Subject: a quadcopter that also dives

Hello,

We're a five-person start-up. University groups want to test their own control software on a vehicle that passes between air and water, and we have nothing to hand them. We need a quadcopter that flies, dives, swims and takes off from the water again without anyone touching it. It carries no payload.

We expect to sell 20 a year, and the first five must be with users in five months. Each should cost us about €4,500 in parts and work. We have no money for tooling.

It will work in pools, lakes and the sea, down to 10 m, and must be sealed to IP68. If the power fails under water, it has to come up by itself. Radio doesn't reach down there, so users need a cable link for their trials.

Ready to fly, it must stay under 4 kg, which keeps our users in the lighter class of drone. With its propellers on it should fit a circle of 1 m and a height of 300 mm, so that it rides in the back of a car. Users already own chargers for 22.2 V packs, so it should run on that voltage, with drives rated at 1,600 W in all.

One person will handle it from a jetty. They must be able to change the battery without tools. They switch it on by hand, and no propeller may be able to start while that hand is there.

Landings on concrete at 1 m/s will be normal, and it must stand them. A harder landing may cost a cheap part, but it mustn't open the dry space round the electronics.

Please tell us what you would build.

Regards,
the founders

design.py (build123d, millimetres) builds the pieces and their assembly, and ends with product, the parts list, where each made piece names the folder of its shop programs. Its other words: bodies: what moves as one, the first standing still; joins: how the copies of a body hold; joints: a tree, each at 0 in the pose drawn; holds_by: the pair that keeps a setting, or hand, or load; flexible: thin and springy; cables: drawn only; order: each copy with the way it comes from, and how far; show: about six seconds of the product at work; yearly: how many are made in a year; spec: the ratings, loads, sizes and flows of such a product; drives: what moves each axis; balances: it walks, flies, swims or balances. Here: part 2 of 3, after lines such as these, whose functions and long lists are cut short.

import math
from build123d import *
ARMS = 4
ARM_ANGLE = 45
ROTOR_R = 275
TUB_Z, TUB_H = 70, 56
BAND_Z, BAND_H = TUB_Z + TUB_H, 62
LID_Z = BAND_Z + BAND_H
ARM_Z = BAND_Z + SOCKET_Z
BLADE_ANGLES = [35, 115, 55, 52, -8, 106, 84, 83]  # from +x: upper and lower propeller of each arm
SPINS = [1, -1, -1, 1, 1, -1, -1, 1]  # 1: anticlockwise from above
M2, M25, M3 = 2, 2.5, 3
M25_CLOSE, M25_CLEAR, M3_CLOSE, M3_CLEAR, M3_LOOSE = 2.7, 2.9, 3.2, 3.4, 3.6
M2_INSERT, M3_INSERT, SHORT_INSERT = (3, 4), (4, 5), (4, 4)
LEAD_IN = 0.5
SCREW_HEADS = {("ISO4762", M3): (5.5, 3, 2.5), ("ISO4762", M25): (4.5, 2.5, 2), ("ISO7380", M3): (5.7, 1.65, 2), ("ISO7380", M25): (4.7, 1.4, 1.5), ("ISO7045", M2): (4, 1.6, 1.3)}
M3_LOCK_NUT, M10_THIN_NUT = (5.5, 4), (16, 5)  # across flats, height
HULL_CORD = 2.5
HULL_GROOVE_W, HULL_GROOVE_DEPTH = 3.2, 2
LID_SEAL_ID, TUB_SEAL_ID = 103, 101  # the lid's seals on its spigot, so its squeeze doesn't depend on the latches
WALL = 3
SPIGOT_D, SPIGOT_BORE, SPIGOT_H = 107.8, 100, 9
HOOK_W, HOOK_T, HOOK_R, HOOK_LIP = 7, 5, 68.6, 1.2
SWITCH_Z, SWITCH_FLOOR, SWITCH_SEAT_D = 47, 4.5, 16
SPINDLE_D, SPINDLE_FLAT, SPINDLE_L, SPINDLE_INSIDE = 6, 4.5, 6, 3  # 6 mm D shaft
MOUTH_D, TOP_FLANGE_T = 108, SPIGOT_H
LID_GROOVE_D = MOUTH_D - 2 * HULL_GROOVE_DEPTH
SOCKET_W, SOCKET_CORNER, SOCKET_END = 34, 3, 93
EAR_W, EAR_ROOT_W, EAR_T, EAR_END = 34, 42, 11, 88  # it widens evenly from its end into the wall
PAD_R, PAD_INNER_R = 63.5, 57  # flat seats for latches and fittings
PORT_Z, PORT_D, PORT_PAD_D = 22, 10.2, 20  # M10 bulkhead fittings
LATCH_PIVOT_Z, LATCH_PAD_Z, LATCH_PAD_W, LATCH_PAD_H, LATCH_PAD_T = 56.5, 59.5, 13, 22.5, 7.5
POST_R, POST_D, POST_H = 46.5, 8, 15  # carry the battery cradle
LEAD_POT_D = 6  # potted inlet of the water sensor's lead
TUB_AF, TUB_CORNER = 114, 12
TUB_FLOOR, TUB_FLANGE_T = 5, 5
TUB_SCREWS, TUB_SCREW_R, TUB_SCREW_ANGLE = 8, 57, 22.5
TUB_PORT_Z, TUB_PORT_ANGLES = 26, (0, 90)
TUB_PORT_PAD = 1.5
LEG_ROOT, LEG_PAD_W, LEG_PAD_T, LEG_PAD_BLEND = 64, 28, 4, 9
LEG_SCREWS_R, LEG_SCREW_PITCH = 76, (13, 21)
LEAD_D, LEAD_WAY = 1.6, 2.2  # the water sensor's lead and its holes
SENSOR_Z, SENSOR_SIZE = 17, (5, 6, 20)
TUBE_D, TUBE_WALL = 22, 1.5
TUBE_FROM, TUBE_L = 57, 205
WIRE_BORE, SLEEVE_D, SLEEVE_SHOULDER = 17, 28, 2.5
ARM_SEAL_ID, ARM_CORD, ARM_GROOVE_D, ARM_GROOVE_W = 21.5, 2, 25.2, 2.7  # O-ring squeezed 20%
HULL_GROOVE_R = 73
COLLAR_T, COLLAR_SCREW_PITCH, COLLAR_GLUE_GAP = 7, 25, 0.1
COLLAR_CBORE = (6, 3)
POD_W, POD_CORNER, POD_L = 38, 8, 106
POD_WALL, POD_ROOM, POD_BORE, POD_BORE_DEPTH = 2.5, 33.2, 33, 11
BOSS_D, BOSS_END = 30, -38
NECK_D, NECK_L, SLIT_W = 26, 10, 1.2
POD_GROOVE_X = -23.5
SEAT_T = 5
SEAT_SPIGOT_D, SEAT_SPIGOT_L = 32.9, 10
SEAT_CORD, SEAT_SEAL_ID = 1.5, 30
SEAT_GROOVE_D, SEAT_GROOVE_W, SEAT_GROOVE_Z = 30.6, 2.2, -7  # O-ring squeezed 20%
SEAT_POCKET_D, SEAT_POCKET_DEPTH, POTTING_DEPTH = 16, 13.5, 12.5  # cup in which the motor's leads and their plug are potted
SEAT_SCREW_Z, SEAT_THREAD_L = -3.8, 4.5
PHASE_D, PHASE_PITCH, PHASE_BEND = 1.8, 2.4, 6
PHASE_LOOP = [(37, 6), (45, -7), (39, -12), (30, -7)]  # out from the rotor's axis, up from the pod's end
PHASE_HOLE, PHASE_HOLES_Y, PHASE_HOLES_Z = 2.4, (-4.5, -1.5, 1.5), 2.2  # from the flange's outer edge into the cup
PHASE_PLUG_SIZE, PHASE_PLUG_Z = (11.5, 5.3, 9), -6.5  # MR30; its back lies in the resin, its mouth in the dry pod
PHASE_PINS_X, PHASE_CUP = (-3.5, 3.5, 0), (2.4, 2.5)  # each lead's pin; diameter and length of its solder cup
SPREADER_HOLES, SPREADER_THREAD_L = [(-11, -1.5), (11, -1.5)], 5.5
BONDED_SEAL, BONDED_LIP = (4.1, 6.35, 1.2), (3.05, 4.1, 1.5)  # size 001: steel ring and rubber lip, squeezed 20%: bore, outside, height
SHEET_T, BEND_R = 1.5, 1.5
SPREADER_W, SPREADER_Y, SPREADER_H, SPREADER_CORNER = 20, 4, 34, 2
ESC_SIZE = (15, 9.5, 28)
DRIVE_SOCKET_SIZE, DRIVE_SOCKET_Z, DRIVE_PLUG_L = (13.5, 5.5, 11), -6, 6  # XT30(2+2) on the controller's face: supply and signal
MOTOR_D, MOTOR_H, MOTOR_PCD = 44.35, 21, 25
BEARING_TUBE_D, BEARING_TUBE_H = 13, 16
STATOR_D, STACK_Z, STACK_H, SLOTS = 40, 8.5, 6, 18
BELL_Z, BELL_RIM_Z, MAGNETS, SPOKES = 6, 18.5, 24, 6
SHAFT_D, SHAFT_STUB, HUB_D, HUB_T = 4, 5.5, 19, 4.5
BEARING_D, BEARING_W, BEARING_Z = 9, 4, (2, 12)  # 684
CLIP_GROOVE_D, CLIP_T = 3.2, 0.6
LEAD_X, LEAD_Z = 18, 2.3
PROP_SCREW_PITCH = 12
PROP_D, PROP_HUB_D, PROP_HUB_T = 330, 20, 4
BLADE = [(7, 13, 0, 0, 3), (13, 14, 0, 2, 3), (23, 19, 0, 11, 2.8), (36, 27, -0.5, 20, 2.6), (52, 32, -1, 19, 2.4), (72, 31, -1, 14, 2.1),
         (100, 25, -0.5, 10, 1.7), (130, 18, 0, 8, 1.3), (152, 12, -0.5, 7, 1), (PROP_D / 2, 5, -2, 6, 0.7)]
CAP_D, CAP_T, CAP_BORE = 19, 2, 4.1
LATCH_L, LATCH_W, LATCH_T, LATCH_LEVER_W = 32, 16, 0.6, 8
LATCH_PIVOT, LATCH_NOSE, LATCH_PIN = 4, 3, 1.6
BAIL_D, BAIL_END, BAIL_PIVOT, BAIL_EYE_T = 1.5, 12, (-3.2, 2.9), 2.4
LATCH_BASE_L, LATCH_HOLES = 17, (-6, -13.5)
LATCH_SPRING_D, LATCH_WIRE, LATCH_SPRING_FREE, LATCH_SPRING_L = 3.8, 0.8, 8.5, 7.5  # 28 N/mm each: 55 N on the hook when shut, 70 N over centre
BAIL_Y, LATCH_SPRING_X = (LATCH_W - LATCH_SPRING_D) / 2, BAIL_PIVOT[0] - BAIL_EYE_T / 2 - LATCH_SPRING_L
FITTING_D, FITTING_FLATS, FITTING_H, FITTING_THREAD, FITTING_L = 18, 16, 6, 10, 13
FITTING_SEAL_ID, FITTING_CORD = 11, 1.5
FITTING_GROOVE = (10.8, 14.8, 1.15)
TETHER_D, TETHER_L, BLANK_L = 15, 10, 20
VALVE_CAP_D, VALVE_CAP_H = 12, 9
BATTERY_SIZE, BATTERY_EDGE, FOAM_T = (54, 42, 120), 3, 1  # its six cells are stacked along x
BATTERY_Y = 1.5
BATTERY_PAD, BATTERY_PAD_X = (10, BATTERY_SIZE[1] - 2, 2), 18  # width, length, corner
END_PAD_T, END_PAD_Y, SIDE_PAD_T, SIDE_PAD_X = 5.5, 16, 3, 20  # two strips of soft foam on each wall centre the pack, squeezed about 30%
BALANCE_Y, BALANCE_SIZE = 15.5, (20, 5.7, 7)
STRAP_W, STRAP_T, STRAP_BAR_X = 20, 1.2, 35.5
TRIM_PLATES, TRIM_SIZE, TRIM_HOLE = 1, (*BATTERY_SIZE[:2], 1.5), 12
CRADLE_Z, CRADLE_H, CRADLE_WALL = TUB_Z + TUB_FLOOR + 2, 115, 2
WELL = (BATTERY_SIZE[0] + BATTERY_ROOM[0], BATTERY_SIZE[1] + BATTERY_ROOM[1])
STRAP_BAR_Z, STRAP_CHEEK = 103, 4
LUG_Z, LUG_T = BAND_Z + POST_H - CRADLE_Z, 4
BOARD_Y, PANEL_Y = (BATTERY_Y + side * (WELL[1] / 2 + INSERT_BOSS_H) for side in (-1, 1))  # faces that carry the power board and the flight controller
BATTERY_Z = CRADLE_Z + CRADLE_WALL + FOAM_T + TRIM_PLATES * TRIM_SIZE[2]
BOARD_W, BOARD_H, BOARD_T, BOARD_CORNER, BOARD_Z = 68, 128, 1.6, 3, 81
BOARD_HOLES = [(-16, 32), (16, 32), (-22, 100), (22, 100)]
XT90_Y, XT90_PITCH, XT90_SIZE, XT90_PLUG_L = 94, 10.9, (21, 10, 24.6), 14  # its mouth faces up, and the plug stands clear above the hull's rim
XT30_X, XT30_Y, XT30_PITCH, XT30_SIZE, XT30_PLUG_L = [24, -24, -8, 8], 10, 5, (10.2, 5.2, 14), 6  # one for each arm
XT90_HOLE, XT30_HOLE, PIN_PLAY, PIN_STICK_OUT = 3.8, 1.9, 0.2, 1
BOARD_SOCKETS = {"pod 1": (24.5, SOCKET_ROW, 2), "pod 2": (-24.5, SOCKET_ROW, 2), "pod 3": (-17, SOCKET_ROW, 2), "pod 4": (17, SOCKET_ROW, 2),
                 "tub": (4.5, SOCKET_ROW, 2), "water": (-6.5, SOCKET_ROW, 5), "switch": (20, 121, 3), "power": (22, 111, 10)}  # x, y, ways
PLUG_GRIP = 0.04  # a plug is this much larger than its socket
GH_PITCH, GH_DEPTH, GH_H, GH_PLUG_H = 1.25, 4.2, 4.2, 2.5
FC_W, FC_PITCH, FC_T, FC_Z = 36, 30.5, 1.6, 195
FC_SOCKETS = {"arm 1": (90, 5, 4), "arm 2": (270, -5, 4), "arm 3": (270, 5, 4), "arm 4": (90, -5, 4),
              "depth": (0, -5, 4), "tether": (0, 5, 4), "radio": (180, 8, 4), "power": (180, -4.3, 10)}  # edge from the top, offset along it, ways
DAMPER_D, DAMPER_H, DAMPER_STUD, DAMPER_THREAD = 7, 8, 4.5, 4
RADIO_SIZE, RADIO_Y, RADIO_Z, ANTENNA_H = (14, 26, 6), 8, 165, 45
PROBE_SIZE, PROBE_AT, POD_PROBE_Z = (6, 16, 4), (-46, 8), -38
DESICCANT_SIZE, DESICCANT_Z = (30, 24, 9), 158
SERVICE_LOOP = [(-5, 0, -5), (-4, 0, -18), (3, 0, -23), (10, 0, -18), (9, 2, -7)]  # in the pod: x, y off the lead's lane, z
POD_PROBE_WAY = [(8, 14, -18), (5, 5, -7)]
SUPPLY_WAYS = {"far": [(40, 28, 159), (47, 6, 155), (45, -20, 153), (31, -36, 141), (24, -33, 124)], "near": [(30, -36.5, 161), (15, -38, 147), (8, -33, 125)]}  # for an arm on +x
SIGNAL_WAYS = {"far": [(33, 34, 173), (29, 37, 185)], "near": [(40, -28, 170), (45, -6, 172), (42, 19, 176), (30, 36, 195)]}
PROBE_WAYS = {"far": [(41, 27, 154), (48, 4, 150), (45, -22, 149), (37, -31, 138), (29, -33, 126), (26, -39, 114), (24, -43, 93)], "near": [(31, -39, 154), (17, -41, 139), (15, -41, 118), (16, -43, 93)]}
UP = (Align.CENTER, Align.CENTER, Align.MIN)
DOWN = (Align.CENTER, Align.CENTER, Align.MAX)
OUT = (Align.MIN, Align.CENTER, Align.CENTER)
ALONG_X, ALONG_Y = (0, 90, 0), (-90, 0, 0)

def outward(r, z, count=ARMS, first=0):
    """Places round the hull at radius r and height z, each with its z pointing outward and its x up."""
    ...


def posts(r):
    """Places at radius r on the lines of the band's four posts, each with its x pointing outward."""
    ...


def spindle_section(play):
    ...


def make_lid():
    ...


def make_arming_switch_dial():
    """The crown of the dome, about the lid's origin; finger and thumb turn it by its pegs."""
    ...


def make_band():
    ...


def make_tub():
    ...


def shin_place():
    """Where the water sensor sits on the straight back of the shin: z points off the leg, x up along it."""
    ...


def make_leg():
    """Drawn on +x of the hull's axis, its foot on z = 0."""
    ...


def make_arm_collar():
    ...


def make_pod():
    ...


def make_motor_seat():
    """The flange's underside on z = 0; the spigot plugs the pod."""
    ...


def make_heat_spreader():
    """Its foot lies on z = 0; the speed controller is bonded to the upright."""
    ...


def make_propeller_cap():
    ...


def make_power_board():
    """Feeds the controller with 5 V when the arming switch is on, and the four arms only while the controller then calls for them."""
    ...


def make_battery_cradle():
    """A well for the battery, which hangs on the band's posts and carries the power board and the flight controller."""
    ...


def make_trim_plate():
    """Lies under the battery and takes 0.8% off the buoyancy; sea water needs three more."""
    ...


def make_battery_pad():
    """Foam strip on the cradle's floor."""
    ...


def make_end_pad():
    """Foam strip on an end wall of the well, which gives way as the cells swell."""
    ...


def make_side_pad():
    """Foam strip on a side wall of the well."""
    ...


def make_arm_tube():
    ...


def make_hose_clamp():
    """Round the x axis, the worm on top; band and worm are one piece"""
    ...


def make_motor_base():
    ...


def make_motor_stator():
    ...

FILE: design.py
def make_motor_coils():
    inner, outer = HUB_D / 2 + 2, STATOR_D / 2 - 1.2
    with BuildPart() as coil:
        with BuildSketch(Plane.YZ.offset(inner)):
            SlotOverall(STACK_H + 3.6, 3.7, rotation=90)
            Rectangle(1.6, STACK_H, mode=Mode.SUBTRACT)
        extrude(amount=outer - inner)
    with BuildPart() as coils:
        with Locations((0, 0, STACK_Z + STACK_H / 2)):
            with PolarLocations(0, SLOTS):
                add(coil.part)
        with BuildSketch(Plane.XY.offset(STACK_Z - 1.2)):  # the wires that link the coils
            Circle(inner + 1)
            Circle(inner - 0.5, mode=Mode.SUBTRACT)
        extrude(amount=1)
    return coils.part


def make_motor_bell():
    """Bell, magnets and shaft."""
    r, ring, hub_z = MOTOR_D / 2, MOTOR_D / 2 - 0.9, MOTOR_H - HUB_T
    with BuildPart() as bell:
        with BuildSketch(Plane.XZ):
            Polygon((0, MOTOR_H), (HUB_D / 2, MOTOR_H), (HUB_D / 2 + 1, MOTOR_H - 0.6), (r - 1, BELL_RIM_Z + 0.6), (r, BELL_RIM_Z - 0.4), (r, BELL_Z), (ring, BELL_Z),
                    (ring, BELL_RIM_Z - 1), (HUB_D / 2, MOTOR_H - 2.2), (HUB_D / 2 - 1, hub_z), (0, hub_z), align=None)
        revolve(axis=Axis.Z)
        with BuildSketch(Plane.XY.offset(hub_z)) as windows:
            Circle(STATOR_D / 2 - 0.5)
            Circle(HUB_D / 2 + 1.5, mode=Mode.SUBTRACT)
            with PolarLocations(0, SPOKES // 2, 0, 180):
                Rectangle(MOTOR_D, 3, mode=Mode.SUBTRACT)
            fillet(windows.vertices(), 1.5)
        extrude(amount=HUB_T, mode=Mode.SUBTRACT)
        with Locations((0, 0, STACK_Z + STACK_H / 2)):
            with PolarLocations(STATOR_D / 2 + 0.25, MAGNETS):
                Box(1.3, 4, STACK_H + 1, align=OUT)
        with BuildSketch(Plane.XZ):  # shaft, with a groove for its clip and a shoulder on the upper bearing
            shaft, groove, top = SHAFT_D / 2, BEARING_Z[0] - CLIP_T, MOTOR_H + SHAFT_STUB
            Polygon((0, 0.3), (shaft, 0.3), (shaft, groove), (CLIP_GROOVE_D / 2, groove), (CLIP_GROOVE_D / 2, BEARING_Z[0]), (shaft, BEARING_Z[0]), (shaft, BEARING_TUBE_H),
                    (shaft + 0.7, BEARING_TUBE_H), (shaft + 0.7, MOTOR_H), (shaft, MOTOR_H), (shaft, top - 0.4), (shaft - 0.4, top), (0, top), align=None)
        revolve(axis=Axis.Z)
        with GridLocations(PROP_SCREW_PITCH, 0, 2, 1):
            Hole(M3 / 2)
    return bell.part


def make_bearing_ring(inner):
    """One ring of a 684; the outer one carries the balls."""
    race = SHAFT_D / 2 + 0.8
    with BuildPart() as ring:
        Cylinder(race if inner else BEARING_D / 2, BEARING_W, align=UP)
        Hole(SHAFT_D / 2 if inner else BEARING_D / 2 - 0.7)
        if not inner:
            with Locations((0, 0, BEARING_W / 2)):
                Cylinder(BEARING_D / 2, BEARING_W - 0.6)
                Hole(race + 0.03)
    return ring.part


def make_shaft_clip():
    with BuildPart() as clip:
        with BuildSketch():
            Circle(SHAFT_D / 2 + 0.8)
            Circle(CLIP_GROOVE_D / 2, mode=Mode.SUBTRACT)
            Rectangle(SHAFT_D, 2, align=(Align.MIN, Align.CENTER), mode=Mode.SUBTRACT)
        extrude(amount=CLIP_T)
    return clip.part


def make_propeller(spin):
    """Lifts along +z when it turns that way; the middle of the hub is the origin."""
    with BuildPart() as blade:
        for r, chord, sweep_y, angle, thick in BLADE:
            with BuildSketch(Plane.YZ.offset(r) * Location((spin * sweep_y, 0), spin * angle)):
                nose, tail = (spin * chord / 2, 0), (-spin * chord / 2, 0)
                with BuildLine():
                    Spline(nose, (spin * 0.4 * chord, 0.4 * thick), (spin * 0.12 * chord, 0.62 * thick), (-spin * 0.25 * chord, 0.4 * thick), tail)
                    Spline(tail, (-spin * 0.25 * chord, -0.12 * thick), (spin * 0.12 * chord, -0.36 * thick), (spin * 0.4 * chord, -0.3 * thick), nose)
                make_face()
        loft()
    with BuildPart() as propeller:
        Cylinder(PROP_HUB_D / 2, PROP_HUB_T)
        with PolarLocations(0, 2):
            add(blade.part)
        Hole(SHAFT_D / 2 + 0.02)
        with GridLocations(PROP_SCREW_PITCH, 0, 2, 1):
            Hole(M3_CLOSE / 2)
    return propeller.part


def drive_socket_place():
    """On the speed controller's face, its mouth toward the middle of the pod."""
    return Pos(0, -ESC_SIZE[1] - DRIVE_SOCKET_SIZE[1] / 2, DRIVE_SOCKET_Z) * Rot(180, 0, 0)


def phase_plug_place():
    """On the seat: the middle of the plug's back, its mouth toward the middle of the pod."""
    return Pos(0, PHASE_HOLES_Y[1], PHASE_PLUG_Z) * Rot(180, 0, 0)


def make_speed_controller():
    """The supply's socket is on its face, and the nose that enters the phase plug on its end."""
    socket = drive_socket_place() * make_socket(*DRIVE_SOCKET_SIZE)
    width, depth, high = PHASE_PLUG_SIZE
    with BuildPart() as esc:
        Box(*ESC_SIZE, align=(Align.CENTER, Align.MAX, Align.MAX))
        fillet(esc.edges().filter_by(Axis.Z).group_by(Axis.Y)[0], 0.5)
        add(socket)
        extrude(Pos(0, PHASE_HOLES_Y[1] - SPREADER_Y) * keyed_section(width - 1.4 + PLUG_GRIP, depth - 1.4 + PLUG_GRIP), amount=high / 2)
    return esc.part


def make_phase_plug():
    """Three solid pins in a keyed shroud, each with a solder cup behind."""
    shroud = make_socket(*PHASE_PLUG_SIZE)
    with BuildPart() as plug:
        add(shroud)
        with Locations(*[(x, 0) for x in PHASE_PINS_X]):
            Cylinder(PHASE_CUP[0] / 2, PHASE_CUP[1], align=DOWN)
    return plug.part


def phase_way(y, pin):
    """A lead's way on the seat: in at the flange, round a bend in the cup, and down to its pin."""
    corner, cup = Vector(pin, y, PHASE_HOLES_Z), Vector(pin, PHASE_HOLES_Y[1], PHASE_PLUG_Z + PHASE_CUP[1])
    return Vector(POD_W / 2, y, PHASE_HOLES_Z), corner, cup


def make_phase_potting():
    """Fills the seat's cup round the three leads and the back of their plug; water that creeps along the strands ends at its solid pins."""
    leads, plug = [], phase_plug_place() * make_phase_plug()
    for y, pin in zip(PHASE_HOLES_Y, PHASE_PINS_X):
        mouth, corner, cup = phase_way(y, pin)
        with BuildPart() as lead:
            with BuildLine():
                FilletPolyline(mouth, corner, cup + (cup - corner).normalized() / 2, radius=PHASE_BEND)
            with BuildSketch(Plane(mouth, z_dir=(1, 0, 0))):
                Circle(PHASE_D / 2)
            sweep()
        leads.append(lead.part)
    with BuildPart() as potting:
        with Locations((0, 0, SEAT_POCKET_DEPTH - SEAT_SPIGOT_L)):
            Cylinder(SEAT_POCKET_D / 2, POTTING_DEPTH, align=DOWN)
        with Locations(*[(0, y, PHASE_HOLES_Z) for y in PHASE_HOLES_Y]):  # it runs out along each lead, and keeps it off the metal
            Cylinder(PHASE_HOLE / 2, POD_W / 2, rotation=ALONG_X, align=UP)
        add([plug, *leads], mode=Mode.SUBTRACT)
    return potting.part


# Bought: latches and hull fittings


def make_latch_base():
    wide, ear = LATCH_LEVER_W - 2 * LATCH_T - 0.3, LATCH_NOSE - LATCH_T - 0.3
    with BuildPart() as base:
        with BuildSketch(Plane.XZ):
            with Locations((0, LATCH_PIVOT)):
                Circle(ear)
                Rectangle(2 * ear, LATCH_PIVOT, align=(Align.CENTER, Align.MAX))
        extrude(amount=wide / 2, both=True)
        Box(LATCH_L, wide - 2 * LATCH_T, LATCH_L, mode=Mode.SUBTRACT)
        with Locations((ear, 0, 0)):
            Box(LATCH_BASE_L + ear, wide, LATCH_T, align=(Align.MAX, Align.CENTER, Align.MIN))
        with Locations(*[(x, 0) for x in LATCH_HOLES]):
            Hole(M2 / 2 + 0.1)
        with Locations((0, 0, LATCH_PIVOT)):  # rivet
            Cylinder(LATCH_PIN / 2, LATCH_LEVER_W + 1, rotation=ALONG_Y)
            with GridLocations(0, LATCH_LEVER_W + 0.7, 1, 2):
                Cylinder(0.8 * LATCH_PIN, 0.5, rotation=ALONG_Y)
    return base.part


def make_latch_lever():
    top, tail = LATCH_PIVOT + LATCH_NOSE, BAIL_END - LATCH_L
    with BuildPart() as lever:
        with BuildSketch(Plane.XZ):
            with Locations((0, LATCH_PIVOT)):
                Circle(LATCH_NOSE)
            Polygon((0, top), (tail, top), (tail, top - 1.5), (BAIL_PIVOT[0] - 1, BAIL_PIVOT[1] - BAIL_D), (0, LATCH_PIVOT - LATCH_NOSE), align=None)
            with Locations((0, LATCH_PIVOT)):
                Circle(LATCH_PIN / 2 + 0.05, mode=Mode.SUBTRACT)
            with Locations(BAIL_PIVOT):
                Circle(BAIL_D / 2 + 0.05, mode=Mode.SUBTRACT)
        extrude(amount=LATCH_LEVER_W / 2, both=True)
        with Locations((0, 0, top - LATCH_T)):
            Box(2 * LATCH_L, LATCH_LEVER_W - 2 * LATCH_T, top, align=DOWN, mode=Mode.SUBTRACT)
            Box(LATCH_L, LATCH_LEVER_W - 2 * LATCH_T, top, align=OUT, mode=Mode.SUBTRACT)
        with Locations(*[(x, 0) for x in LATCH_HOLES]):  # for the screws and their driver
            Hole(2.3)
    return lever.part


def make_latch_swivel():
    """Turns in the lever; the bail's legs slide through its two eyes, and the springs bear on them."""
    with BuildPart() as swivel:
        with Locations((BAIL_PIVOT[0], 0, BAIL_PIVOT[1])):
            Cylinder(BAIL_D / 2, 2 * BAIL_Y, rotation=ALONG_Y)
            with GridLocations(0, 2 * BAIL_Y, 1, 2):
                Cylinder(LATCH_SPRING_D / 2, BAIL_EYE_T, rotation=ALONG_X)
                Cylinder(BAIL_D / 2 + 0.05, BAIL_EYE_T, rotation=ALONG_X, mode=Mode.SUBTRACT)
    return swivel.part


def make_latch_bail():
    """A head on each leg takes its spring's push."""
    z, end = BAIL_PIVOT[1], BAIL_END - BAIL_D / 2
    with BuildPart() as bail:
        with BuildLine():
            FilletPolyline((LATCH_SPRING_X, -BAIL_Y, z), (end, -BAIL_Y, z), (end, BAIL_Y, z), (LATCH_SPRING_X, BAIL_Y, z), radius=BAIL_D)
        with BuildSketch(Plane((LATCH_SPRING_X, -BAIL_Y, z), z_dir=(1, 0, 0))):
            Circle(BAIL_D / 2)
        sweep()
        with Locations((LATCH_SPRING_X, -BAIL_Y, z), (LATCH_SPRING_X, BAIL_Y, z)):
            Cylinder(LATCH_SPRING_D / 2, 1, rotation=ALONG_X, align=DOWN)
    return bail.part


def make_fitting(kind):
    """An M10 bulkhead fitting, the underside of its head on z = 0."""
    with BuildPart() as fitting:
        Cylinder(FITTING_D / 2, FITTING_H, align=UP)
        chamfer(fitting.edges().group_by(Axis.Z)[-1], 0.8)
        with GridLocations(0, FITTING_D + FITTING_FLATS, 1, 2):  # spanner flats
            Box(FITTING_D, FITTING_D, FITTING_H, align=UP, mode=Mode.SUBTRACT)
        with BuildSketch():
            Circle(FITTING_GROOVE[1] / 2)
            Circle(FITTING_GROOVE[0] / 2, mode=Mode.SUBTRACT)
        extrude(amount=FITTING_GROOVE[2], mode=Mode.SUBTRACT)
        Cylinder(FITTING_THREAD / 2, FITTING_L, align=DOWN)
        chamfer(fitting.edges().group_by(Axis.Z)[0], 0.8)
        with Locations((0, 0, FITTING_H)):
            if kind == "tether":
                Cylinder(TETHER_D / 2, TETHER_L, align=UP)
            elif kind == "switch":
                Hole(SPINDLE_D / 2 + 0.03, SPINDLE_INSIDE)
            elif kind == "valve":
                Cylinder(VALVE_CAP_D / 2, VALVE_CAP_H, align=UP)
                with PolarLocations(VALVE_CAP_D / 2, 4, 45):  # outlets under the cap
                    Box(3, 3, 2, align=UP, mode=Mode.SUBTRACT)
            else:
                Hole(2, 3)  # the gel face
    return fitting.part


def make_tether_blank():
    """Blanking plug with a pull loop; its sleeve grips the port."""
    with BuildPart() as blank:
        Cylinder(FITTING_D / 2 + 0.5, BLANK_L + TETHER_L - 2, align=UP)
        fillet(blank.edges().group_by(Axis.Z)[-1], 6)
        Hole((TETHER_D - PLUG_GRIP) / 2, TETHER_L - 2)
        with Locations((0, 0, BLANK_L + TETHER_L + 4)):
            Torus(8, 1.2, rotation=ALONG_X)
    return blank.part


def make_switch_spindle():
    """z = 0 is the top of the switch's head."""
    with BuildPart() as spindle:
        Cylinder(SPINDLE_D / 2, SPINDLE_INSIDE, align=DOWN)
        extrude(spindle_section(0), amount=SPINDLE_L)
        chamfer(spindle.edges().group_by(Axis.Z)[-1], LEAD_IN)
    return spindle.part


def make_water_sensor():
    with BuildPart() as sensor:
        Box(*SENSOR_SIZE[::-1], align=UP)
        fillet(sensor.edges().filter_by(Axis.Y).group_by(Axis.Z)[-1], 2)
    return sensor.part


# Bought: supply and electronics


def make_battery():
    """Stands on end; its leads and the balance socket for the charger are on top."""
    socket = Pos(0, BALANCE_Y, BATTERY_SIZE[2]) * make_socket(*BALANCE_SIZE)
    with BuildPart() as battery:
        Box(*BATTERY_SIZE, align=UP)
        fillet(battery.edges(), BATTERY_EDGE - 0.5)
        add(socket)
    return battery.part


def make_battery_strap():
    """Over the battery, with a loop round each of the cradle's bars; z = 0 is the bars' height."""
    x, z = BATTERY_SIZE[0] / 2 - BATTERY_EDGE, BATTERY_Z + BATTERY_SIZE[2] - BATTERY_EDGE - CRADLE_Z - STRAP_BAR_Z
    with BuildSketch() as core:
        Polygon((STRAP_BAR_X, 0), (x, z), (-x, z), (-STRAP_BAR_X, 0), align=None)
    with BuildPart() as strap:
        with BuildSketch(Plane.XZ):
            offset(core.sketch, BATTERY_EDGE + STRAP_T)
            offset(core.sketch, BATTERY_EDGE, mode=Mode.SUBTRACT)
            Rectangle(2 * STRAP_BAR_X, 4 * BATTERY_EDGE, align=(Align.CENTER, Align.MAX), mode=Mode.SUBTRACT)
            with GridLocations(2 * STRAP_BAR_X, 0, 2, 1):
                Circle(BATTERY_EDGE + STRAP_T)
                Circle(BATTERY_EDGE, mode=Mode.SUBTRACT)
        extrude(amount=STRAP_W / 2, both=True)
    return strap.part


def keyed_section(width, depth):
    """The outline of an XT, XH or GH housing: two corners are cut, so that it mates one way only."""
    with BuildSketch() as section:
        Rectangle(width, depth)
        chamfer(section.vertices().group_by(Axis.X)[0], min(width, depth) / 4)
    return section.sketch


def make_socket(width, depth, high):
    with BuildPart() as socket:
        extrude(keyed_section(width, depth), amount=high)
        extrude(Pos(0, 0, high) * keyed_section(width - 1.4, depth - 1.4), amount=-high / 2, mode=Mode.SUBTRACT)
    return socket.part


def make_angled_socket(size, pitch, hole):
    """An XT socket that lies on its side, with two legs bent down through the board."""
    housing = make_socket(*size)
    with BuildPart() as socket:
        add(housing)
        with GridLocations(pitch, 0, 2, 1):
            Cylinder((hole - PIN_PLAY) / 2, size[1] / 2 + BOARD_T + PIN_STICK_OUT, rotation=ALONG_Y, align=UP)
    return socket.part


def make_plug(width, depth, high, grip):
    """For the socket of these sizes; z = 0 is the socket's mouth."""
    with BuildPart() as plug:
        extrude(keyed_section(width, depth), amount=grip)
        extrude(keyed_section(width - 1.4 + PLUG_GRIP, depth - 1.4 + PLUG_GRIP), amount=0.2 - high / 2)
    return plug.part


def gh_size(ways):
    return (ways - 1) * GH_PITCH + 4.5, GH_DEPTH, GH_H


def fc_socket_place(name):
    edge, along, _ = FC_SOCKETS[name]
    return Rot(0, 0, edge) * Pos(FC_W / 2 - GH_H, along, FC_T + GH_DEPTH / 2) * Rot(ALONG_X) * Rot(0, 0, 90)


def make_flight_controller():
    sockets = [fc_socket_place(name) * make_socket(*gh_size(ways)) for name, (_, _, ways) in FC_SOCKETS.items()]
    with BuildPart() as controller:
        with BuildSketch():
            RectangleRounded(FC_W, FC_W, 2.5)
        extrude(amount=FC_T)
        Box(14, 14, FC_T + 1.4, align=UP)  # processor
        Box(20, 12, 2, align=DOWN)  # inertial unit, compass and card holder
        with GridLocations(FC_PITCH, FC_PITCH, 2, 2):
            Hole(M3_CLOSE / 2)
        add(sockets)
    return controller.part


def make_radio():
    with BuildPart() as radio:
        Box(*RADIO_SIZE, align=UP)
        fillet(radio.edges().filter_by(Axis.Z), 1.5)
        with Locations((RADIO_SIZE[0] / 2, RADIO_SIZE[1] / 2 - 3, RADIO_SIZE[2] - 1.7)):
            Cylinder(1.5, ANTENNA_H, rotation=ALONG_X, align=UP)
    return radio.part


def make_block(size):
    with BuildPart() as block:
        Box(*size, align=UP)
        fillet(block.edges().filter_by(Axis.Z), min(size) / 3)
    return block.part


# Bought: standard parts


def make_screw(standard, d, length):
    head_d, head_h, key = SCREW_HEADS[standard, d]
    with BuildPart() as screw:
        Cylinder(head_d / 2, head_h, align=UP)
        fillet(screw.edges().group_by(Axis.Z)[-1], head_h * (0.1 if standard == "ISO4762" else 0.75))
        with BuildSketch(Plane.XY.offset(head_h)):
            RegularPolygon(key / 2, 6, major_radius=False)
        extrude(amount=-head_h / 2, mode=Mode.SUBTRACT)
        Cylinder(d / 2, length, align=DOWN)
        chamfer(screw.edges().group_by(Axis.Z)[0], 0.3)
    return screw.part


def make_nut(d, flats, high):
    with BuildPart() as nut:
        with BuildSketch():
            RegularPolygon(flats / 2, 6, major_radius=False)
        extrude(amount=high)
        Hole(d / 2)
    return nut.part


def make_damper():
    with BuildPart() as damper:
        Cylinder(DAMPER_D / 2, DAMPER_H, align=UP)
        Cylinder(M3 / 2, DAMPER_STUD, align=DOWN)
        with Locations((0, 0, DAMPER_H)):
            Hole(M3 / 2, DAMPER_THREAD)
    return damper.part


def make_ring(bore, outside, high):
    """A washer, potting, insert or fitted coil spring, from z = 0 down."""
    with BuildPart() as ring:
        Cylinder(outside / 2, high, align=DOWN)
        Hole(bore / 2)
    return ring.part


def make_oring(middle, cord):
    """Stretched to the middle diameter of its gland, with its cord left round where it is squeezed"""
    with BuildPart() as oring:
        Torus(middle / 2, cord / 2)
    return oring.part


# Places. An arm's x points away from the hull; an end's z points away from the middle of its pod.
ARM_PLACES = [Rot(0, 0, ARM_ANGLE + 90 * k) * Pos(0, 0, ARM_Z) for k in range(ARMS)]
PODS = [arm * Pos(ROTOR_R, 0, 0) for arm in ARM_PLACES]
HALVES = [pod * Rot(flip, 0, 0) for pod in PODS for flip in (0, 180)]  # upper, lower, upper, ...
ENDS = [half * Pos(0, 0, POD_L / 2) for half in HALVES]
SPIGOTS = [end * Pos(0, 0, -SEAT_SPIGOT_L) for end in ENDS]
MOTORS = [end * Pos(0, 0, SEAT_T) for end in ENDS]
ROTORS = [motor * Rot(0, 0, (-1) ** k * (BLADE_ANGLES[k] - ARM_ANGLE - 90 * (k // 2))) for k, motor in enumerate(MOTORS)]
PROPELLERS = [rotor * Pos(0, 0, MOTOR_H + PROP_HUB_T / 2) * Rot(180 * (k % 2), 0, 0) for k, rotor in enumerate(ROTORS)]
CAPS = [rotor * Pos(0, 0, MOTOR_H + PROP_HUB_T) for rotor in ROTORS]
FLIP = Rot(180, 0, 0)
MOTOR_BOLTS = [spigot * hole * FLIP for spigot in SPIGOTS for hole in PolarLocations(MOTOR_PCD / 2, 4, 45)]
SEAT_BOLTS = [end * side for end in ENDS for side in outward(POD_W / 2, SEAT_SCREW_Z, 2, 90)]
CONTROLLERS = [spigot * Pos(0, SPREADER_Y, ESC_SIZE[2] - SPREADER_H) for spigot in SPIGOTS]
DRIVE_PLUGS = [place * drive_socket_place() * Pos(0, 0, DRIVE_SOCKET_SIZE[2]) for place in CONTROLLERS]
POD_PROBES = [pod * outward(POD_ROOM / 2 - PROBE_SIZE[2], POD_PROBE_Z)[1] for pod in PODS]
COLLARS = outward(SOCKET_END, ARM_Z, first=ARM_ANGLE)
COLLAR_BOLTS = [collar * hole for collar in COLLARS for hole in GridLocations(COLLAR_SCREW_PITCH, COLLAR_SCREW_PITCH, 2, 2)]
LEGS = [Rot(0, 0, 90 * k) for k in range(ARMS)]
LEG_BOLTS = [leg * Pos(LEG_SCREWS_R, 0, BAND_Z) * hole for leg in LEGS for hole in GridLocations(*LEG_SCREW_PITCH, 2, 2)]
TUB_BOLTS = [Pos(0, 0, BAND_Z) * hole * FLIP for hole in PolarLocations(TUB_SCREW_R, TUB_SCREWS, TUB_SCREW_ANGLE)]
LATCHES = outward(PAD_R, BAND_Z + LATCH_PIVOT_Z)
LATCH_BOLTS = [latch * Pos(x, 0, 0) for latch in LATCHES for x in LATCH_HOLES]
LATCH_SPRINGS = [latch * Pos(LATCH_SPRING_X, y, BAIL_PIVOT[1]) * Rot(0, -90, 0) for latch in LATCHES for y in (-BAIL_Y, BAIL_Y)]
TETHER, LEAD_POT = outward(PAD_R, BAND_Z + PORT_Z)[1:3]
SWITCH = Pos(0, 0, LID_Z + SWITCH_Z)
VALVE, DEPTH_PORT = [outward(TUB_AF / 2, TUB_Z + TUB_PORT_Z, 1, angle)[0] for angle in TUB_PORT_ANGLES]
FITTINGS = [(TETHER, PAD_R - PAD_INNER_R), (SWITCH, SWITCH_FLOOR), *[(place, WALL + TUB_PORT_PAD) for place in (DEPTH_PORT, VALVE)]]  # with the wall under each
SHIN = LEGS[2] * shin_place()
POSTS = [Pos(0, 0, BAND_Z + POST_H) * post for post in posts(POST_R)]
WELL_FLOOR = Pos(0, BATTERY_Y, CRADLE_Z + CRADLE_WALL)
END_PADS = [WELL_FLOOR * Rot(0, 0, angle) * Pos(y, -WELL[0] / 2, FOAM_T) * Rot(0, -90, 0) for angle in (90, 270) for y in (-END_PAD_Y, END_PAD_Y)]
SIDE_PADS = [WELL_FLOOR * Rot(0, 0, angle) * Pos(x, -WELL[1] / 2, FOAM_T) * Rot(0, -90, 0) for angle in (0, 180) for x in (-SIDE_PAD_X, SIDE_PAD_X)]
BOARD = Pos(0, BOARD_Y, BOARD_Z) * Rot(90, 0, 0)
BOARD_BOLTS = [BOARD * Pos(x, y) for x, y in BOARD_HOLES]
XT90 = Pos(0, BOARD_Y - BOARD_T - XT90_SIZE[1] / 2, BOARD_Z + XT90_Y)
XT30S = [Pos(x, BOARD_Y - BOARD_T - XT30_SIZE[1] / 2, BOARD_Z + XT30_Y) for x in XT30_X]
GH_SOCKETS = {name: BOARD * Pos(x, y, BOARD_T) for name, (x, y, _) in BOARD_SOCKETS.items()}
GH_PLUGS = {name: place * Pos(0, 0, GH_H) for name, place in GH_SOCKETS.items()}
TWO_WAY = [name for name, (_, _, ways) in BOARD_SOCKETS.items() if ways == 2]
PANEL = outward(PANEL_Y, FC_Z)[1]
DAMPERS = [PANEL * hole for hole in GridLocations(FC_PITCH, FC_PITCH, 2, 2)]
FC = PANEL * Pos(0, 0, DAMPER_H)
FC_PLUGS = {name: FC * fc_socket_place(name) * Pos(0, 0, GH_H) for name in FC_SOCKETS}
FOUR_WAY = [name for name, (_, _, ways) in FC_SOCKETS.items() if ways == 4]
DESICCANT = outward(WELL[0] / 2 + CRADLE_WALL, DESICCANT_Z)[0]
RADIO = outward(WELL[0] / 2 + CRADLE_WALL, RADIO_Z)[2] * Pos(0, RADIO_Y, 0)
PROBE = Pos(*PROBE_AT, TUB_Z + TUB_FLOOR)

SCREWS = {  # standard, diameter, length; all A4 stainless
    "Motor screw": ("ISO4762", M3, 20), "Propeller screw": ("ISO7380", M3, 10), "Seat screw": ("ISO7380", M25, 6), "Spreader screw": ("ISO4762", M25, 6),
    "Collar screw": ("ISO4762", M3, 8), "Leg screw": ("ISO4762", M3, 20), "Tub screw": ("ISO4762", M3, 60), "Latch screw": ("ISO7045", M2, 4), "Deck screw": ("ISO4762", M3, 5),
    "Cradle screw": ("ISO4762", M3, 8), "Board screw": ("ISO4762", M3, 6)}
ORINGS = {  # bore, cord, middle diameter as fitted
    "Lid O-ring": (LID_SEAL_ID, HULL_CORD, (MOUTH_D + LID_GROOVE_D) / 2), "Tub O-ring": (TUB_SEAL_ID, HULL_CORD, TUB_SEAL_ID + HULL_CORD),
    "Arm O-ring": (ARM_SEAL_ID, ARM_CORD, (TUBE_D + ARM_GROOVE_D) / 2), "Seat O-ring": (SEAT_SEAL_ID, SEAT_CORD, (POD_BORE + SEAT_GROOVE_D) / 2),
    "Fitting O-ring": (FITTING_SEAL_ID, FITTING_CORD, FITTING_SEAL_ID + FITTING_CORD)}

if __name__ == "__main__":
    leg, collar, pod, seat, spreader, cap, pad = make_leg(), make_arm_collar(), make_pod(), make_motor_seat(), make_heat_spreader(), make_propeller_cap(), make_battery_pad()
    tube, hose_clamp, esc, phase_plug, potting = make_arm_tube(), make_hose_clamp(), make_speed_controller(), make_phase_plug(), make_phase_potting()
    base, stator, coils, bell, clip = make_motor_base(), make_motor_stator(), make_motor_coils(), make_motor_bell(), make_shaft_clip()
    inner_ring, outer_ring = make_bearing_ring(True), make_bearing_ring(False)
    anticlockwise, clockwise = make_propeller(1), make_propeller(-1)
    end_pad, side_pad, trim_plate, probe, damper = make_end_pad(), make_side_pad(), make_trim_plate(), make_block(PROBE_SIZE), make_damper()
    latch_base, lever, swivel, bail = make_latch_base(), make_latch_lever(), make_latch_swivel(), make_latch_bail()
    latch_spring = make_ring(LATCH_SPRING_D - 2 * LATCH_WIRE, LATCH_SPRING_D, LATCH_SPRING_L)
    screw = {name: make_screw(*size) for name, size in SCREWS.items()}
    oring = {name: make_oring(middle, cord) for name, (_, cord, middle) in ORINGS.items()}
    m2_insert, m3_insert, seal_ring, seal_lip = make_ring(M2, *M2_INSERT), make_ring(M3, *M3_INSERT), make_ring(*BONDED_SEAL), make_ring(*BONDED_LIP)
    short_insert, lock_nut, fitting_nut = make_ring(M3, *SHORT_INSERT), make_nut(M3, *M3_LOCK_NUT), make_nut(FITTING_THREAD, *M10_THIN_NUT)
    xt30_socket, xt30_plug = make_angled_socket(XT30_SIZE, XT30_PITCH, XT30_HOLE), make_plug(*XT30_SIZE, XT30_PLUG_L)
    drive_plug = make_plug(*DRIVE_SOCKET_SIZE, DRIVE_PLUG_L)
    gh_socket = {ways: make_socket(*gh_size(ways)) for ways in (2, 3, 5, 10)}
    gh_plug = {ways: make_plug(*gh_size(ways), GH_PLUG_H) for ways in (2, 3, 4, 5, 10)}

    assembly = Compound(children=[
        Pos(0, 0, BAND_Z) * make_band(),  # Band-1
        Pos(0, 0, LID_Z) * make_lid(),  # Lid-1
        Pos(0, 0, TUB_Z) * make_tub(),  # Tub-1
        Pos(0, 0, LID_Z - SPIGOT_H / 2) * oring["Lid O-ring"],  # Lid O-ring-1
        Pos(0, 0, BAND_Z - HULL_GROOVE_DEPTH / 2) * oring["Tub O-ring"],  # Tub O-ring-1
        *[place * m3_insert for place in TUB_BOLTS + COLLAR_BOLTS + POSTS],  # M3 insert
        *[place * m2_insert for place in LATCH_BOLTS],  # M2 insert
        *[place * Pos(0, 0, TUB_H) * screw["Tub screw"] for place in TUB_BOLTS],  # Tub screw
        *[place * latch_base for place in LATCHES],  # Latch base
        *[place * lever for place in LATCHES],  # Latch lever
        *[place * swivel for place in LATCHES],  # Latch swivel
        *[place * bail for place in LATCHES],  # Latch bail
        *[place * latch_spring for place in LATCH_SPRINGS],  # Latch spring
        *[place * Pos(0, 0, LATCH_T) * screw["Latch screw"] for place in LATCH_BOLTS],  # Latch screw
        *[place * leg for place in LEGS],  # Leg
        *[place * Pos(0, 0, -LEG_PAD_T) * FLIP * screw["Leg screw"] for place in LEG_BOLTS],  # Leg screw
        *[place * Pos(0, 0, EAR_T) * lock_nut for place in LEG_BOLTS],  # Lock nut
        SHIN * make_water_sensor(),  # Water sensor-1
        LEAD_POT * make_ring(LEAD_D, LEAD_POT_D, PAD_R - PAD_INNER_R),  # Lead potting-1
        SWITCH * make_fitting("switch"),  # Arming switch-1
        SWITCH * Pos(0, 0, FITTING_H) * make_switch_spindle(),  # Arming switch spindle-1
        Pos(0, 0, LID_Z) * make_arming_switch_dial(),  # Arming switch dial-1
        TETHER * make_fitting("tether"),  # Tether port-1
        TETHER * Pos(0, 0, FITTING_H + 2) * make_tether_blank(),  # Tether blanking plug-1
        DEPTH_PORT * make_fitting("depth"),  # Depth sensor-1
        VALVE * make_fitting("valve"),  # Relief valve-1
        *[place * Pos(0, 0, FITTING_GROOVE[2] / 2) * oring["Fitting O-ring"] for place, _ in FITTINGS],  # Fitting O-ring
        *[place * Pos(0, 0, -wall) * FLIP * fitting_nut for place, wall in FITTINGS],  # Fitting nut
        *[arm * Pos(TUBE_FROM, 0, 0) * tube for arm in ARM_PLACES],  # Arm tube
        *[place * collar for place in COLLARS],  # Arm collar
        *[place * Pos(0, 0, COLLAR_T - COLLAR_CBORE[1]) * screw["Collar screw"] for place in COLLAR_BOLTS],  # Collar screw
        *[arm * Pos(x, 0, 0) * Rot(ALONG_X) * oring["Arm O-ring"] for x in (HULL_GROOVE_R, ROTOR_R + POD_GROOVE_X) for arm in ARM_PLACES],  # Arm O-ring
        *[place * pod for place in PODS],  # Pod
        *[place * Pos(BOSS_END + NECK_L / 2, 0, 0) * hose_clamp for place in PODS],  # Hose clamp
        *[place * probe for place in POD_PROBES + [PROBE]],  # Leak probe
        *[end * seat for end in ENDS],  # Motor seat
        *[end * phase_plug_place() * phase_plug for end in ENDS],  # Phase plug
        *[end * potting for end in ENDS],  # Phase potting
        *[end * Pos(0, 0, SEAT_GROOVE_Z) * oring["Seat O-ring"] for end in ENDS],  # Seat O-ring
        *[place * screw["Seat screw"] for place in SEAT_BOLTS],  # Seat screw
        *[spigot * Rot(0, 180, 0) * spreader for spigot in SPIGOTS],  # Heat spreader
        *[spigot * Pos(x, y, -SHEET_T) * FLIP * screw["Spreader screw"] for spigot in SPIGOTS for x, y in SPREADER_HOLES],  # Spreader screw
        *[place * esc for place in CONTROLLERS],  # Speed controller
        *[place * drive_plug for place in DRIVE_PLUGS],  # Drive plug
        *[place * Pos(0, 0, BONDED_SEAL[2]) * seal_ring for place in MOTOR_BOLTS],  # Bonded seal ring
        *[place * Pos(0, 0, (BONDED_SEAL[2] + BONDED_LIP[2]) / 2) * seal_lip for place in MOTOR_BOLTS],  # Bonded seal lip
        *[place * Pos(0, 0, BONDED_SEAL[2]) * screw["Motor screw"] for place in MOTOR_BOLTS],  # Motor screw
        *[motor * base for motor in MOTORS],  # Motor base
        *[motor * stator for motor in MOTORS],  # Motor stator
        *[motor * coils for motor in MOTORS],  # Motor coils
        *[motor * Pos(0, 0, z) * outer_ring for motor in MOTORS for z in BEARING_Z],  # Motor bearing outer ring
        *[rotor * Pos(0, 0, z) * inner_ring for rotor in ROTORS for z in BEARING_Z],  # Motor bearing inner ring
        *[rotor * bell for rotor in ROTORS],  # Motor bell
        *[rotor * Pos(0, 0, BEARING_Z[0] - CLIP_T) * clip for rotor in ROTORS],  # Motor shaft clip
        *[place * anticlockwise for place, spin in zip(PROPELLERS, SPINS) if spin > 0],  # Propeller CCW
        *[place * clockwise for place, spin in zip(PROPELLERS, SPINS) if spin < 0],  # Propeller CW
        *[place * cap for place in CAPS],  # Propeller cap
        *[place * Pos(x, 0, CAP_T) * screw["Propeller screw"] for place in CAPS for x in (-PROP_SCREW_PITCH / 2, PROP_SCREW_PITCH / 2)],  # Propeller screw
        Pos(0, 0, CRADLE_Z) * make_battery_cradle(),  # Battery cradle-1
        *[place * short_insert for place in BOARD_BOLTS + DAMPERS],  # Short insert
        *[post * Pos(0, 0, LUG_T) * screw["Cradle screw"] for post in POSTS],  # Cradle screw
        *[WELL_FLOOR * Pos(x, 0, 0) * pad for x in (-BATTERY_PAD_X, BATTERY_PAD_X)],  # Battery pad
        *[place * end_pad for place in END_PADS],  # End pad
        *[place * side_pad for place in SIDE_PADS],  # Side pad
        *[WELL_FLOOR * Pos(0, 0, FOAM_T + k * TRIM_SIZE[2]) * trim_plate for k in range(TRIM_PLATES)],  # Trim plate
        Pos(0, BATTERY_Y, BATTERY_Z) * make_battery(),  # Battery-1
        Pos(0, 0, CRADLE_Z + STRAP_BAR_Z) * make_battery_strap(),  # Battery strap-1
        DESICCANT * make_block(DESICCANT_SIZE),  # Desiccant-1
        BOARD * make_power_board(),  # Power board-1
        *[place * Pos(0, 0, BOARD_T) * screw["Board screw"] for place in BOARD_BOLTS],  # Board screw
        XT90 * make_angled_socket(XT90_SIZE, XT90_PITCH, XT90_HOLE),  # Battery socket-1
        XT90 * Pos(0, 0, XT90_SIZE[2]) * make_plug(*XT90_SIZE, XT90_PLUG_L),  # Battery plug-1
        *[place * xt30_socket for place in XT30S],  # Arm socket
        *[place * Pos(0, 0, XT30_SIZE[2]) * xt30_plug for place in XT30S],  # Arm plug
        *[GH_SOCKETS[name] * gh_socket[2] for name in TWO_WAY],  # Socket 2-way
        *[GH_PLUGS[name] * gh_plug[2] for name in TWO_WAY],  # Plug 2-way
        GH_SOCKETS["switch"] * gh_socket[3],  # Socket 3-way-1
        GH_PLUGS["switch"] * gh_plug[3],  # Plug 3-way-1
        GH_SOCKETS["water"] * gh_socket[5],  # Socket 5-way-1
        GH_PLUGS["water"] * gh_plug[5],  # Plug 5-way-1
        GH_SOCKETS["power"] * gh_socket[10],  # Socket 10-way-1
        *[place * gh_plug[10] for place in (GH_PLUGS["power"], FC_PLUGS["power"])],  # Plug 10-way
        *[FC_PLUGS[name] * gh_plug[4] for name in FOUR_WAY],  # Plug 4-way
        *[place * damper for place in DAMPERS],  # Damper
        FC * make_flight_controller(),  # Flight controller-1
        *[place * Pos(0, 0, DAMPER_H + FC_T) * screw["Deck screw"] for place in DAMPERS],  # Deck screw
        RADIO * make_radio(),  # Radio-1
    ])


def point(place, x=0, y=0, z=0):
    return [round(v, 3) for v in (place * Pos(x, y, z)).position]


def way(place, x=0, y=0, z=0):
    return [round(v, 4) for v in ((place * Pos(x, y, z)).position - place.position).normalized()]


def times(length, direction):
    return [round(length * v, 3) for v in direction]


def copies(piece, first, last=None):
    return [f"{piece}-{n}" for n in range(first, (last or first) + 1)]


def share(piece, k, each):
    """The copies of a piece that belong to the k-th motor, arm or latch."""
    return copies(piece, each * k + 1, each * (k + 1))


def put(names, direction=None, travel=None, **more):
    return {"put": [names] if isinstance(names, str) else names, **({"from": direction, "travel": travel} if direction else {}), **more}


def made(folder, material, finish):
    return {"folder": folder, "material": material, "finish": finish}


def bought(name, material, finish, grams, *threads):
    return {"bought": name, "material": material, "finish": finish, "grams": grams, **({"threads": list(threads)} if threads else {})}


def thread(male, d, pitch, x, y, z0, z1):
    return {"male": male, "d": d, "pitch": pitch, "from": [x, y, z0], "to": [x, y, z1]}


HULL = Location()
RISE, SINK, FRONT, BACK = [0, 0, 1], [0, 0, -1], [0, -1, 0], [0, 1, 0]
ROTOR_NAMES = [f"{plane} rotor {k + 1}" for k in range(ARMS) for plane in ("upper", "lower")]
PROPELLER_NAMES = [f"Propeller {'CCW' if spin > 0 else 'CW'}-{SPINS[:k + 1].count(spin)}" for k, spin in enumerate(SPINS)]
MOTOR = "brushless outrunner motor 4006, 380 KV, 22.2 V 200 W, coated windings, ceramic bearings 684"
LATCH = f"sprung toggle latch {LATCH_L} x {LATCH_W}, wire bail on two coil springs with {LATCH_SPRING_FREE - LATCH_SPRING_L:g} mm of preload, stainless steel 316, 150 N"
ARMING_SWITCH = "rotary bulkhead changeover switch M10 with detent and 6 mm D spindle, 26 V 5 A, IP68"
SEALING_WASHER = "bonded seal size 001 for M3, 3.05 x 6.35 x 1.2, stainless steel and EPDM"
FITTING_STUD = thread(True, FITTING_THREAD, 1.5, 0, 0, 0, -FITTING_L)
STAINLESS = {"material": "stainless steel 316", "finish": "stainless steel"}
WHITE = "#f2f1ea paint"
CRADLE_INSERTS = copies("Short insert", 1, len(BOARD_BOLTS + DAMPERS))
WALL_PADS = copies("End pad", 1, len(END_PADS)) + copies("Side pad", 1, len(SIDE_PADS))
BOARD_PARTS = ["Battery socket-1", *copies("Arm socket", 1, ARMS), *copies("Socket 2-way", 1, len(TWO_WAY)), "Socket 3-way-1", "Socket 5-way-1", "Socket 10-way-1"]


def rotor_body(k):
    return [*share("Motor bell", k, 1), *share("Motor shaft clip", k, 1), *share("Motor bearing inner ring", k, 2), PROPELLER_NAMES[k], *share("Propeller cap", k, 1), *share("Propeller screw", k, 2)]


def drive_unit(k):
    """A motor and its speed controller on their seat.

    The motor's leads are pushed through the flange, 35 mm out of the cup on the slack of their loops, soldered to the phase plug and drawn back. A jig on the
    spreader's screw holes holds the plug while the resin sets. The controller then slides onto the plug and is bonded where it lies; it comes off again with
    its spreader. The drive's plug is mated outside the pod, on the slack of the arm's leads.
    """
    n, out, back = k + 1, way(ENDS[k], z=1), way(ENDS[k], z=-1)
    motor = [f"Motor {part}-{n}" for part in ("base", "stator", "coils", "bell", "shaft clip")] + share("Motor bearing outer ring", k, 2) + share("Motor bearing inner ring", k, 2)
    return {"group": f"drive {n}", "steps": [
        put(f"Motor seat-{n}"), put(motor, out, 10), put(share("Bonded seal ring", k, 4) + share("Bonded seal lip", k, 4), back, 10), put(share("Motor screw", k, 4), back, 25),
        put(f"Phase plug-{n}", back, 35), put(f"Phase potting-{n}", in_place="poured"), put(f"Seat O-ring-{n}", back, 20),
        put(f"Heat spreader-{n}", back, 15), put(share("Spreader screw", k, 2), back, 45), put(f"Speed controller-{n}", back, 40), put(f"Drive plug-{n}", back, 20)]}


def pod_unit(k):
    n, inward = k + 1, way(ARM_PLACES[k], x=-1)
    return {"group": f"pod {n}", "steps": [
        put(f"Pod-{n}"), put(f"Leak probe-{n}", path=[times(10, way(PODS[k], y=-1)), times(25, SINK)]), put(f"Arm O-ring-{ARMS + n}", inward, 25), put(f"Hose clamp-{n}", inward, 15)]}


def fit_arm(k):
    """The keys set the tube's roll and depth, and only then is the collar bonded to it; the pod follows once the collar's screws are tight."""
    n, out = k + 1, way(ARM_PLACES[k], x=1)
    steps = [put(f"Arm tube-{n}", out, 45), put(f"Arm collar-{n}", out, TUBE_L), put(share("Collar screw", k, 4), out, TUBE_L), put(f"@pod {n}", out, 35)]
    for m in (2 * k, 2 * k + 1):
        steps += [put(f"@drive {m + 1}", way(ENDS[m], z=1), 50), *[put(f"Seat screw-{j + 1}", way(SEAT_BOLTS[j], z=1), 12) for j in (2 * m, 2 * m + 1)]]
    return steps


def fit_fitting(k, *names):
    place = FITTINGS[k][0]
    return [put(f"Fitting O-ring-{k + 1}", way(place, z=1), 40), put(list(names), way(place, z=1), 45), put(f"Fitting nut-{k + 1}", way(place, z=-1), 12)]


def assembly_order():
    four_way = dict(zip(FOUR_WAY, copies("Plug 4-way", 1, len(FOUR_WAY))))
    order = [drive_unit(k) for k in range(2 * ARMS)] + [pod_unit(k) for k in range(ARMS)]
    order.append({"group": "tub", "steps": [
        put("Tub-1"), *fit_fitting(2, "Depth sensor-1"), *fit_fitting(3, "Relief valve-1"),
        put(f"Leak probe-{ARMS + 1}", path=[[0, 0, 20], [15, 0, 0], [0, 0, 45]]), put("Tub O-ring-1", RISE, 20)]})
    order.append({"group": "board", "steps": [put("Power board-1"), put(BOARD_PARTS, FRONT, 15)]})
    order.append({"group": "cradle", "steps": [
        put("Battery cradle-1"), put(CRADLE_INSERTS[:4], FRONT, 10), put(CRADLE_INSERTS[4:], BACK, 10), put(copies("Battery pad", 1, 2), RISE, 145), put(WALL_PADS, RISE, 145),
        put("@board", FRONT, 15), put(copies("Board screw", 1, 4), FRONT, 25), put(copies("Damper", 1, 4), BACK, 10), put("Flight controller-1", BACK, 10), put(copies("Deck screw", 1, 4), BACK, 15),
        put("Radio-1", way(RADIO, z=1), 25), put("Desiccant-1", way(DESICCANT, z=1), 25),
        put("Plug 10-way-1", FRONT, 15), *[put(plug, path=[times(5, SINK), times(15, BACK)]) for plug in ("Plug 10-way-2", four_way["radio"])]]})
    order.append({"group": "lid", "steps": [
        put("Lid-1"), put("Lid O-ring-1", SINK, 15), *fit_fitting(1, "Arming switch-1", "Arming switch spindle-1"), put("Arming switch dial-1", RISE, 15)]})
    order += [put("Band-1"), put(copies("M3 insert", 1, TUB_SCREWS), SINK, 10), put(copies("M3 insert", TUB_SCREWS + 4 * ARMS + 1, TUB_SCREWS + 5 * ARMS), RISE, 55)]
    for k in range(ARMS):
        n, diagonal, radial = k + 1, way(ARM_PLACES[k], x=1), way(LATCHES[k], z=1)
        order += [put(copies("M3 insert", TUB_SCREWS + 4 * k + 1, TUB_SCREWS + 4 * n), diagonal, 10), put(f"Arm O-ring-{n}", diagonal, 30), put(share("M2 insert", k, 2), radial, 30)]
    order += [put(copies("Leg", 1, ARMS), SINK, 10), put(copies("Leg screw", 1, 4 * ARMS), SINK, 20), put(copies("Lock nut", 1, 4 * ARMS), RISE, 8),
              put("Water sensor-1", way(SHIN, z=1), 10), put("Lead potting-1", in_place="poured"),
              *fit_fitting(0, "Tether port-1"), put("Tether blanking plug-1", way(TETHER, z=1), 20)]
    order += [step for k in range(ARMS) for step in fit_arm(k)]

    # The board's lower sockets hang free under the band until the tub goes on; the controller's stand above the rim
    order += [put("@cradle", RISE, 120), put(copies("Cradle screw", 1, len(POSTS)), RISE, 85),
              put(copies("Arm plug", 1, ARMS), path=[times(XT30_SIZE[2] / 2 + 0.2, RISE), times(8, FRONT), times(50, SINK)]),
              put([*copies("Plug 2-way", 1, len(TWO_WAY)), "Plug 5-way-1"], FRONT, 15), put("@tub", SINK, 135), put(copies("Tub screw", 1, TUB_SCREWS), SINK, 70)]
    order += [put(plug, path=[times(5, way(FC_PLUGS[name], z=1)), times(40, RISE)]) for name, plug in four_way.items() if name != "radio"]

    # What is done before each flight: trim, battery, strap, and the battery's plug last; the switch's lead is plugged in once, and stays so
    order += [*[put(name, RISE, 145) for name in copies("Trim plate", 1, TRIM_PLATES)], put("Battery-1", RISE, 145), put("Battery strap-1", in_place="threaded"),
              put("Plug 3-way-1", FRONT, 15), put("Battery plug-1", RISE, 40), put("@lid", RISE, 60)]
    for k in range(ARMS):  # each latch is hooked on shut, and screwed fast through its lever
        radial, latch = way(LATCHES[k], z=1), [f"Latch {part}-{k + 1}" for part in ("base", "lever", "swivel", "bail")] + share("Latch spring", k, 2)
        order += [put(latch, path=[times(HOOK_LIP + 0.3, RISE), times(50, radial)]), put(share("Latch screw", k, 2), radial, 50)]
    for k in range(2 * ARMS):
        out = way(ENDS[k], z=1)
        order += [put(PROPELLER_NAMES[k], out, 15), put(f"Propeller cap-{k + 1}", out, 10), put(share("Propeller screw", k, 2), out, 15)]
    return order


def via(place, position, direction):
    return ["frame", point(place, *position), way(place, *direction)]


def cable(d, colour, *through):
    return {"d": d, "finish": f"{colour} rubber", "through": list(through)}


def into(plug, x=0, y=0, grip=GH_PLUG_H):
    """The last point of a cable that ends in a plug."""
    return via(plug, (x, y, grip), SINK)


def smooth(start, place, spots, end):
    """A run of cable from one of its points to another, by way of spots in the frame place."""
    line = [Vector(start[1]), *[Vector(point(place, *spot)) for spot in spots], Vector(end[1])]
    return [start, *[via(HULL, at, (at - before).normalized() + (after - at).normalized()) for before, at, after in zip(line, line[1:], line[2:])], end]


def beside(run, left, up):
    """The points of a cable that lies beside a run."""
    return [via(Plane(at, x_dir=Vector(RISE).cross(Vector(along)), z_dir=along).location, (left, up, 0), RISE) for _, at, along in run]


def phase_cables(k):
    """From the motor in a loop through the water, into the seat's flange, and through the potting to the phase plug."""
    end, top, inward, cables = ENDS[k], SEAT_T + LEAD_Z, (-1, 0, 0), []
    for phase, y, pin in zip((-1, 0, 1), PHASE_HOLES_Y, PHASE_PINS_X):
        mouth, corner, cup = phase_way(y, pin)
        loop = smooth(via(end, (MOTOR_D / 2 + 3, phase * PHASE_PITCH, top), (1, 0, 0)), end, [(x, y + phase, z) for x, z in PHASE_LOOP], via(end, mouth, inward))
        cables.append(cable(PHASE_D, "black", via(end, (LEAD_X, phase * PHASE_PITCH, top), (1, 0, 0)), *loop, via(end, corner + Vector(PHASE_BEND, 0, 0), inward), via(end, cup, cup - corner)))
    return cables


def service_loop(k, pin, lane, end):
    """From a pin of a drive's plug round the other half of its pod, so that the drive comes out far enough to be unplugged."""
    return smooth(via(DRIVE_PLUGS[k], (pin, 0, DRIVE_PLUG_L), RISE), HALVES[k], [(x, lane + shift, z) for x, shift, z in SERVICE_LOOP], end)


def arm_cables(k):
    """Supply pair and signal lead from each drive's plug, round a loop of slack in the pod and down the tube to the hull; and the lead of the pod's leak probe."""
    arm, xt30, inward = ARM_PLACES[k], XT30S[k] * Pos(0, 0, XT30_SIZE[2]), (-1, 0, 0)
    pod_mouth, hull_mouth = TUBE_FROM + TUBE_L + SLEEVE_SHOULDER, TUBE_FROM - SLEEVE_SHOULDER
    hand, reach = math.copysign(1, XT30_X[k]), "far" if k < 2 else "near"
    supply_way, signal_way, probe_way = ([(hand * x, y, z) for x, y, z in ways[reach]] for ways in (SUPPLY_WAYS, SIGNAL_WAYS, PROBE_WAYS))
    supply = smooth(via(arm, (hull_mouth + 4, 0, 0), inward), HULL, supply_way, into(xt30, grip=XT30_PLUG_L))[:-1]
    signal = smooth(via(arm, (hull_mouth + 4, 0, 5), inward), HULL, signal_way, into(FC_PLUGS[f"arm {k + 1}"]))[:-1]
    cables = []
    for m, side in ((2 * k, 1), (2 * k + 1, -1)):
        for pole, colour in ((1, "red"), (-1, "black")):
            loop = service_loop(m, 1.5 + pole * side * XT30_PITCH / 2, pole * side * 1.3 - 9.5, via(arm, (pod_mouth, 1.5 * pole, -1.5 * side), inward))
            cables.append(cable(2.3, colour, *loop, *beside(supply, -1.5 * pole, -1.5 * side), into(xt30, pole * XT30_PITCH / 2, -1.2 * side, XT30_PLUG_L)))
        loop = service_loop(m, -5, -13.5, via(arm, (pod_mouth, -5 * side, -1.5 * side), inward))
        cables.append(cable(1.4, "white", *loop, via(arm, (hull_mouth + 60, -4 * side, 4), inward), *beside(signal, 0.8 * side, 0), into(FC_PLUGS[f"arm {k + 1}"], side * GH_PITCH)))
        cables += phase_cables(m)
    cables.append(cable(LEAD_D, "grey", *smooth(via(POD_PROBES[k], (PROBE_SIZE[0] / 2, 5, PROBE_SIZE[2] / 2), (1, 0, 0)), PODS[k], POD_PROBE_WAY, via(arm, (pod_mouth, 0, -5), inward)),
                        *smooth(via(arm, (hull_mouth + 4, 0, -5), inward), HULL, probe_way, into(GH_PLUGS[f"pod {k + 1}"]))))
    return cables
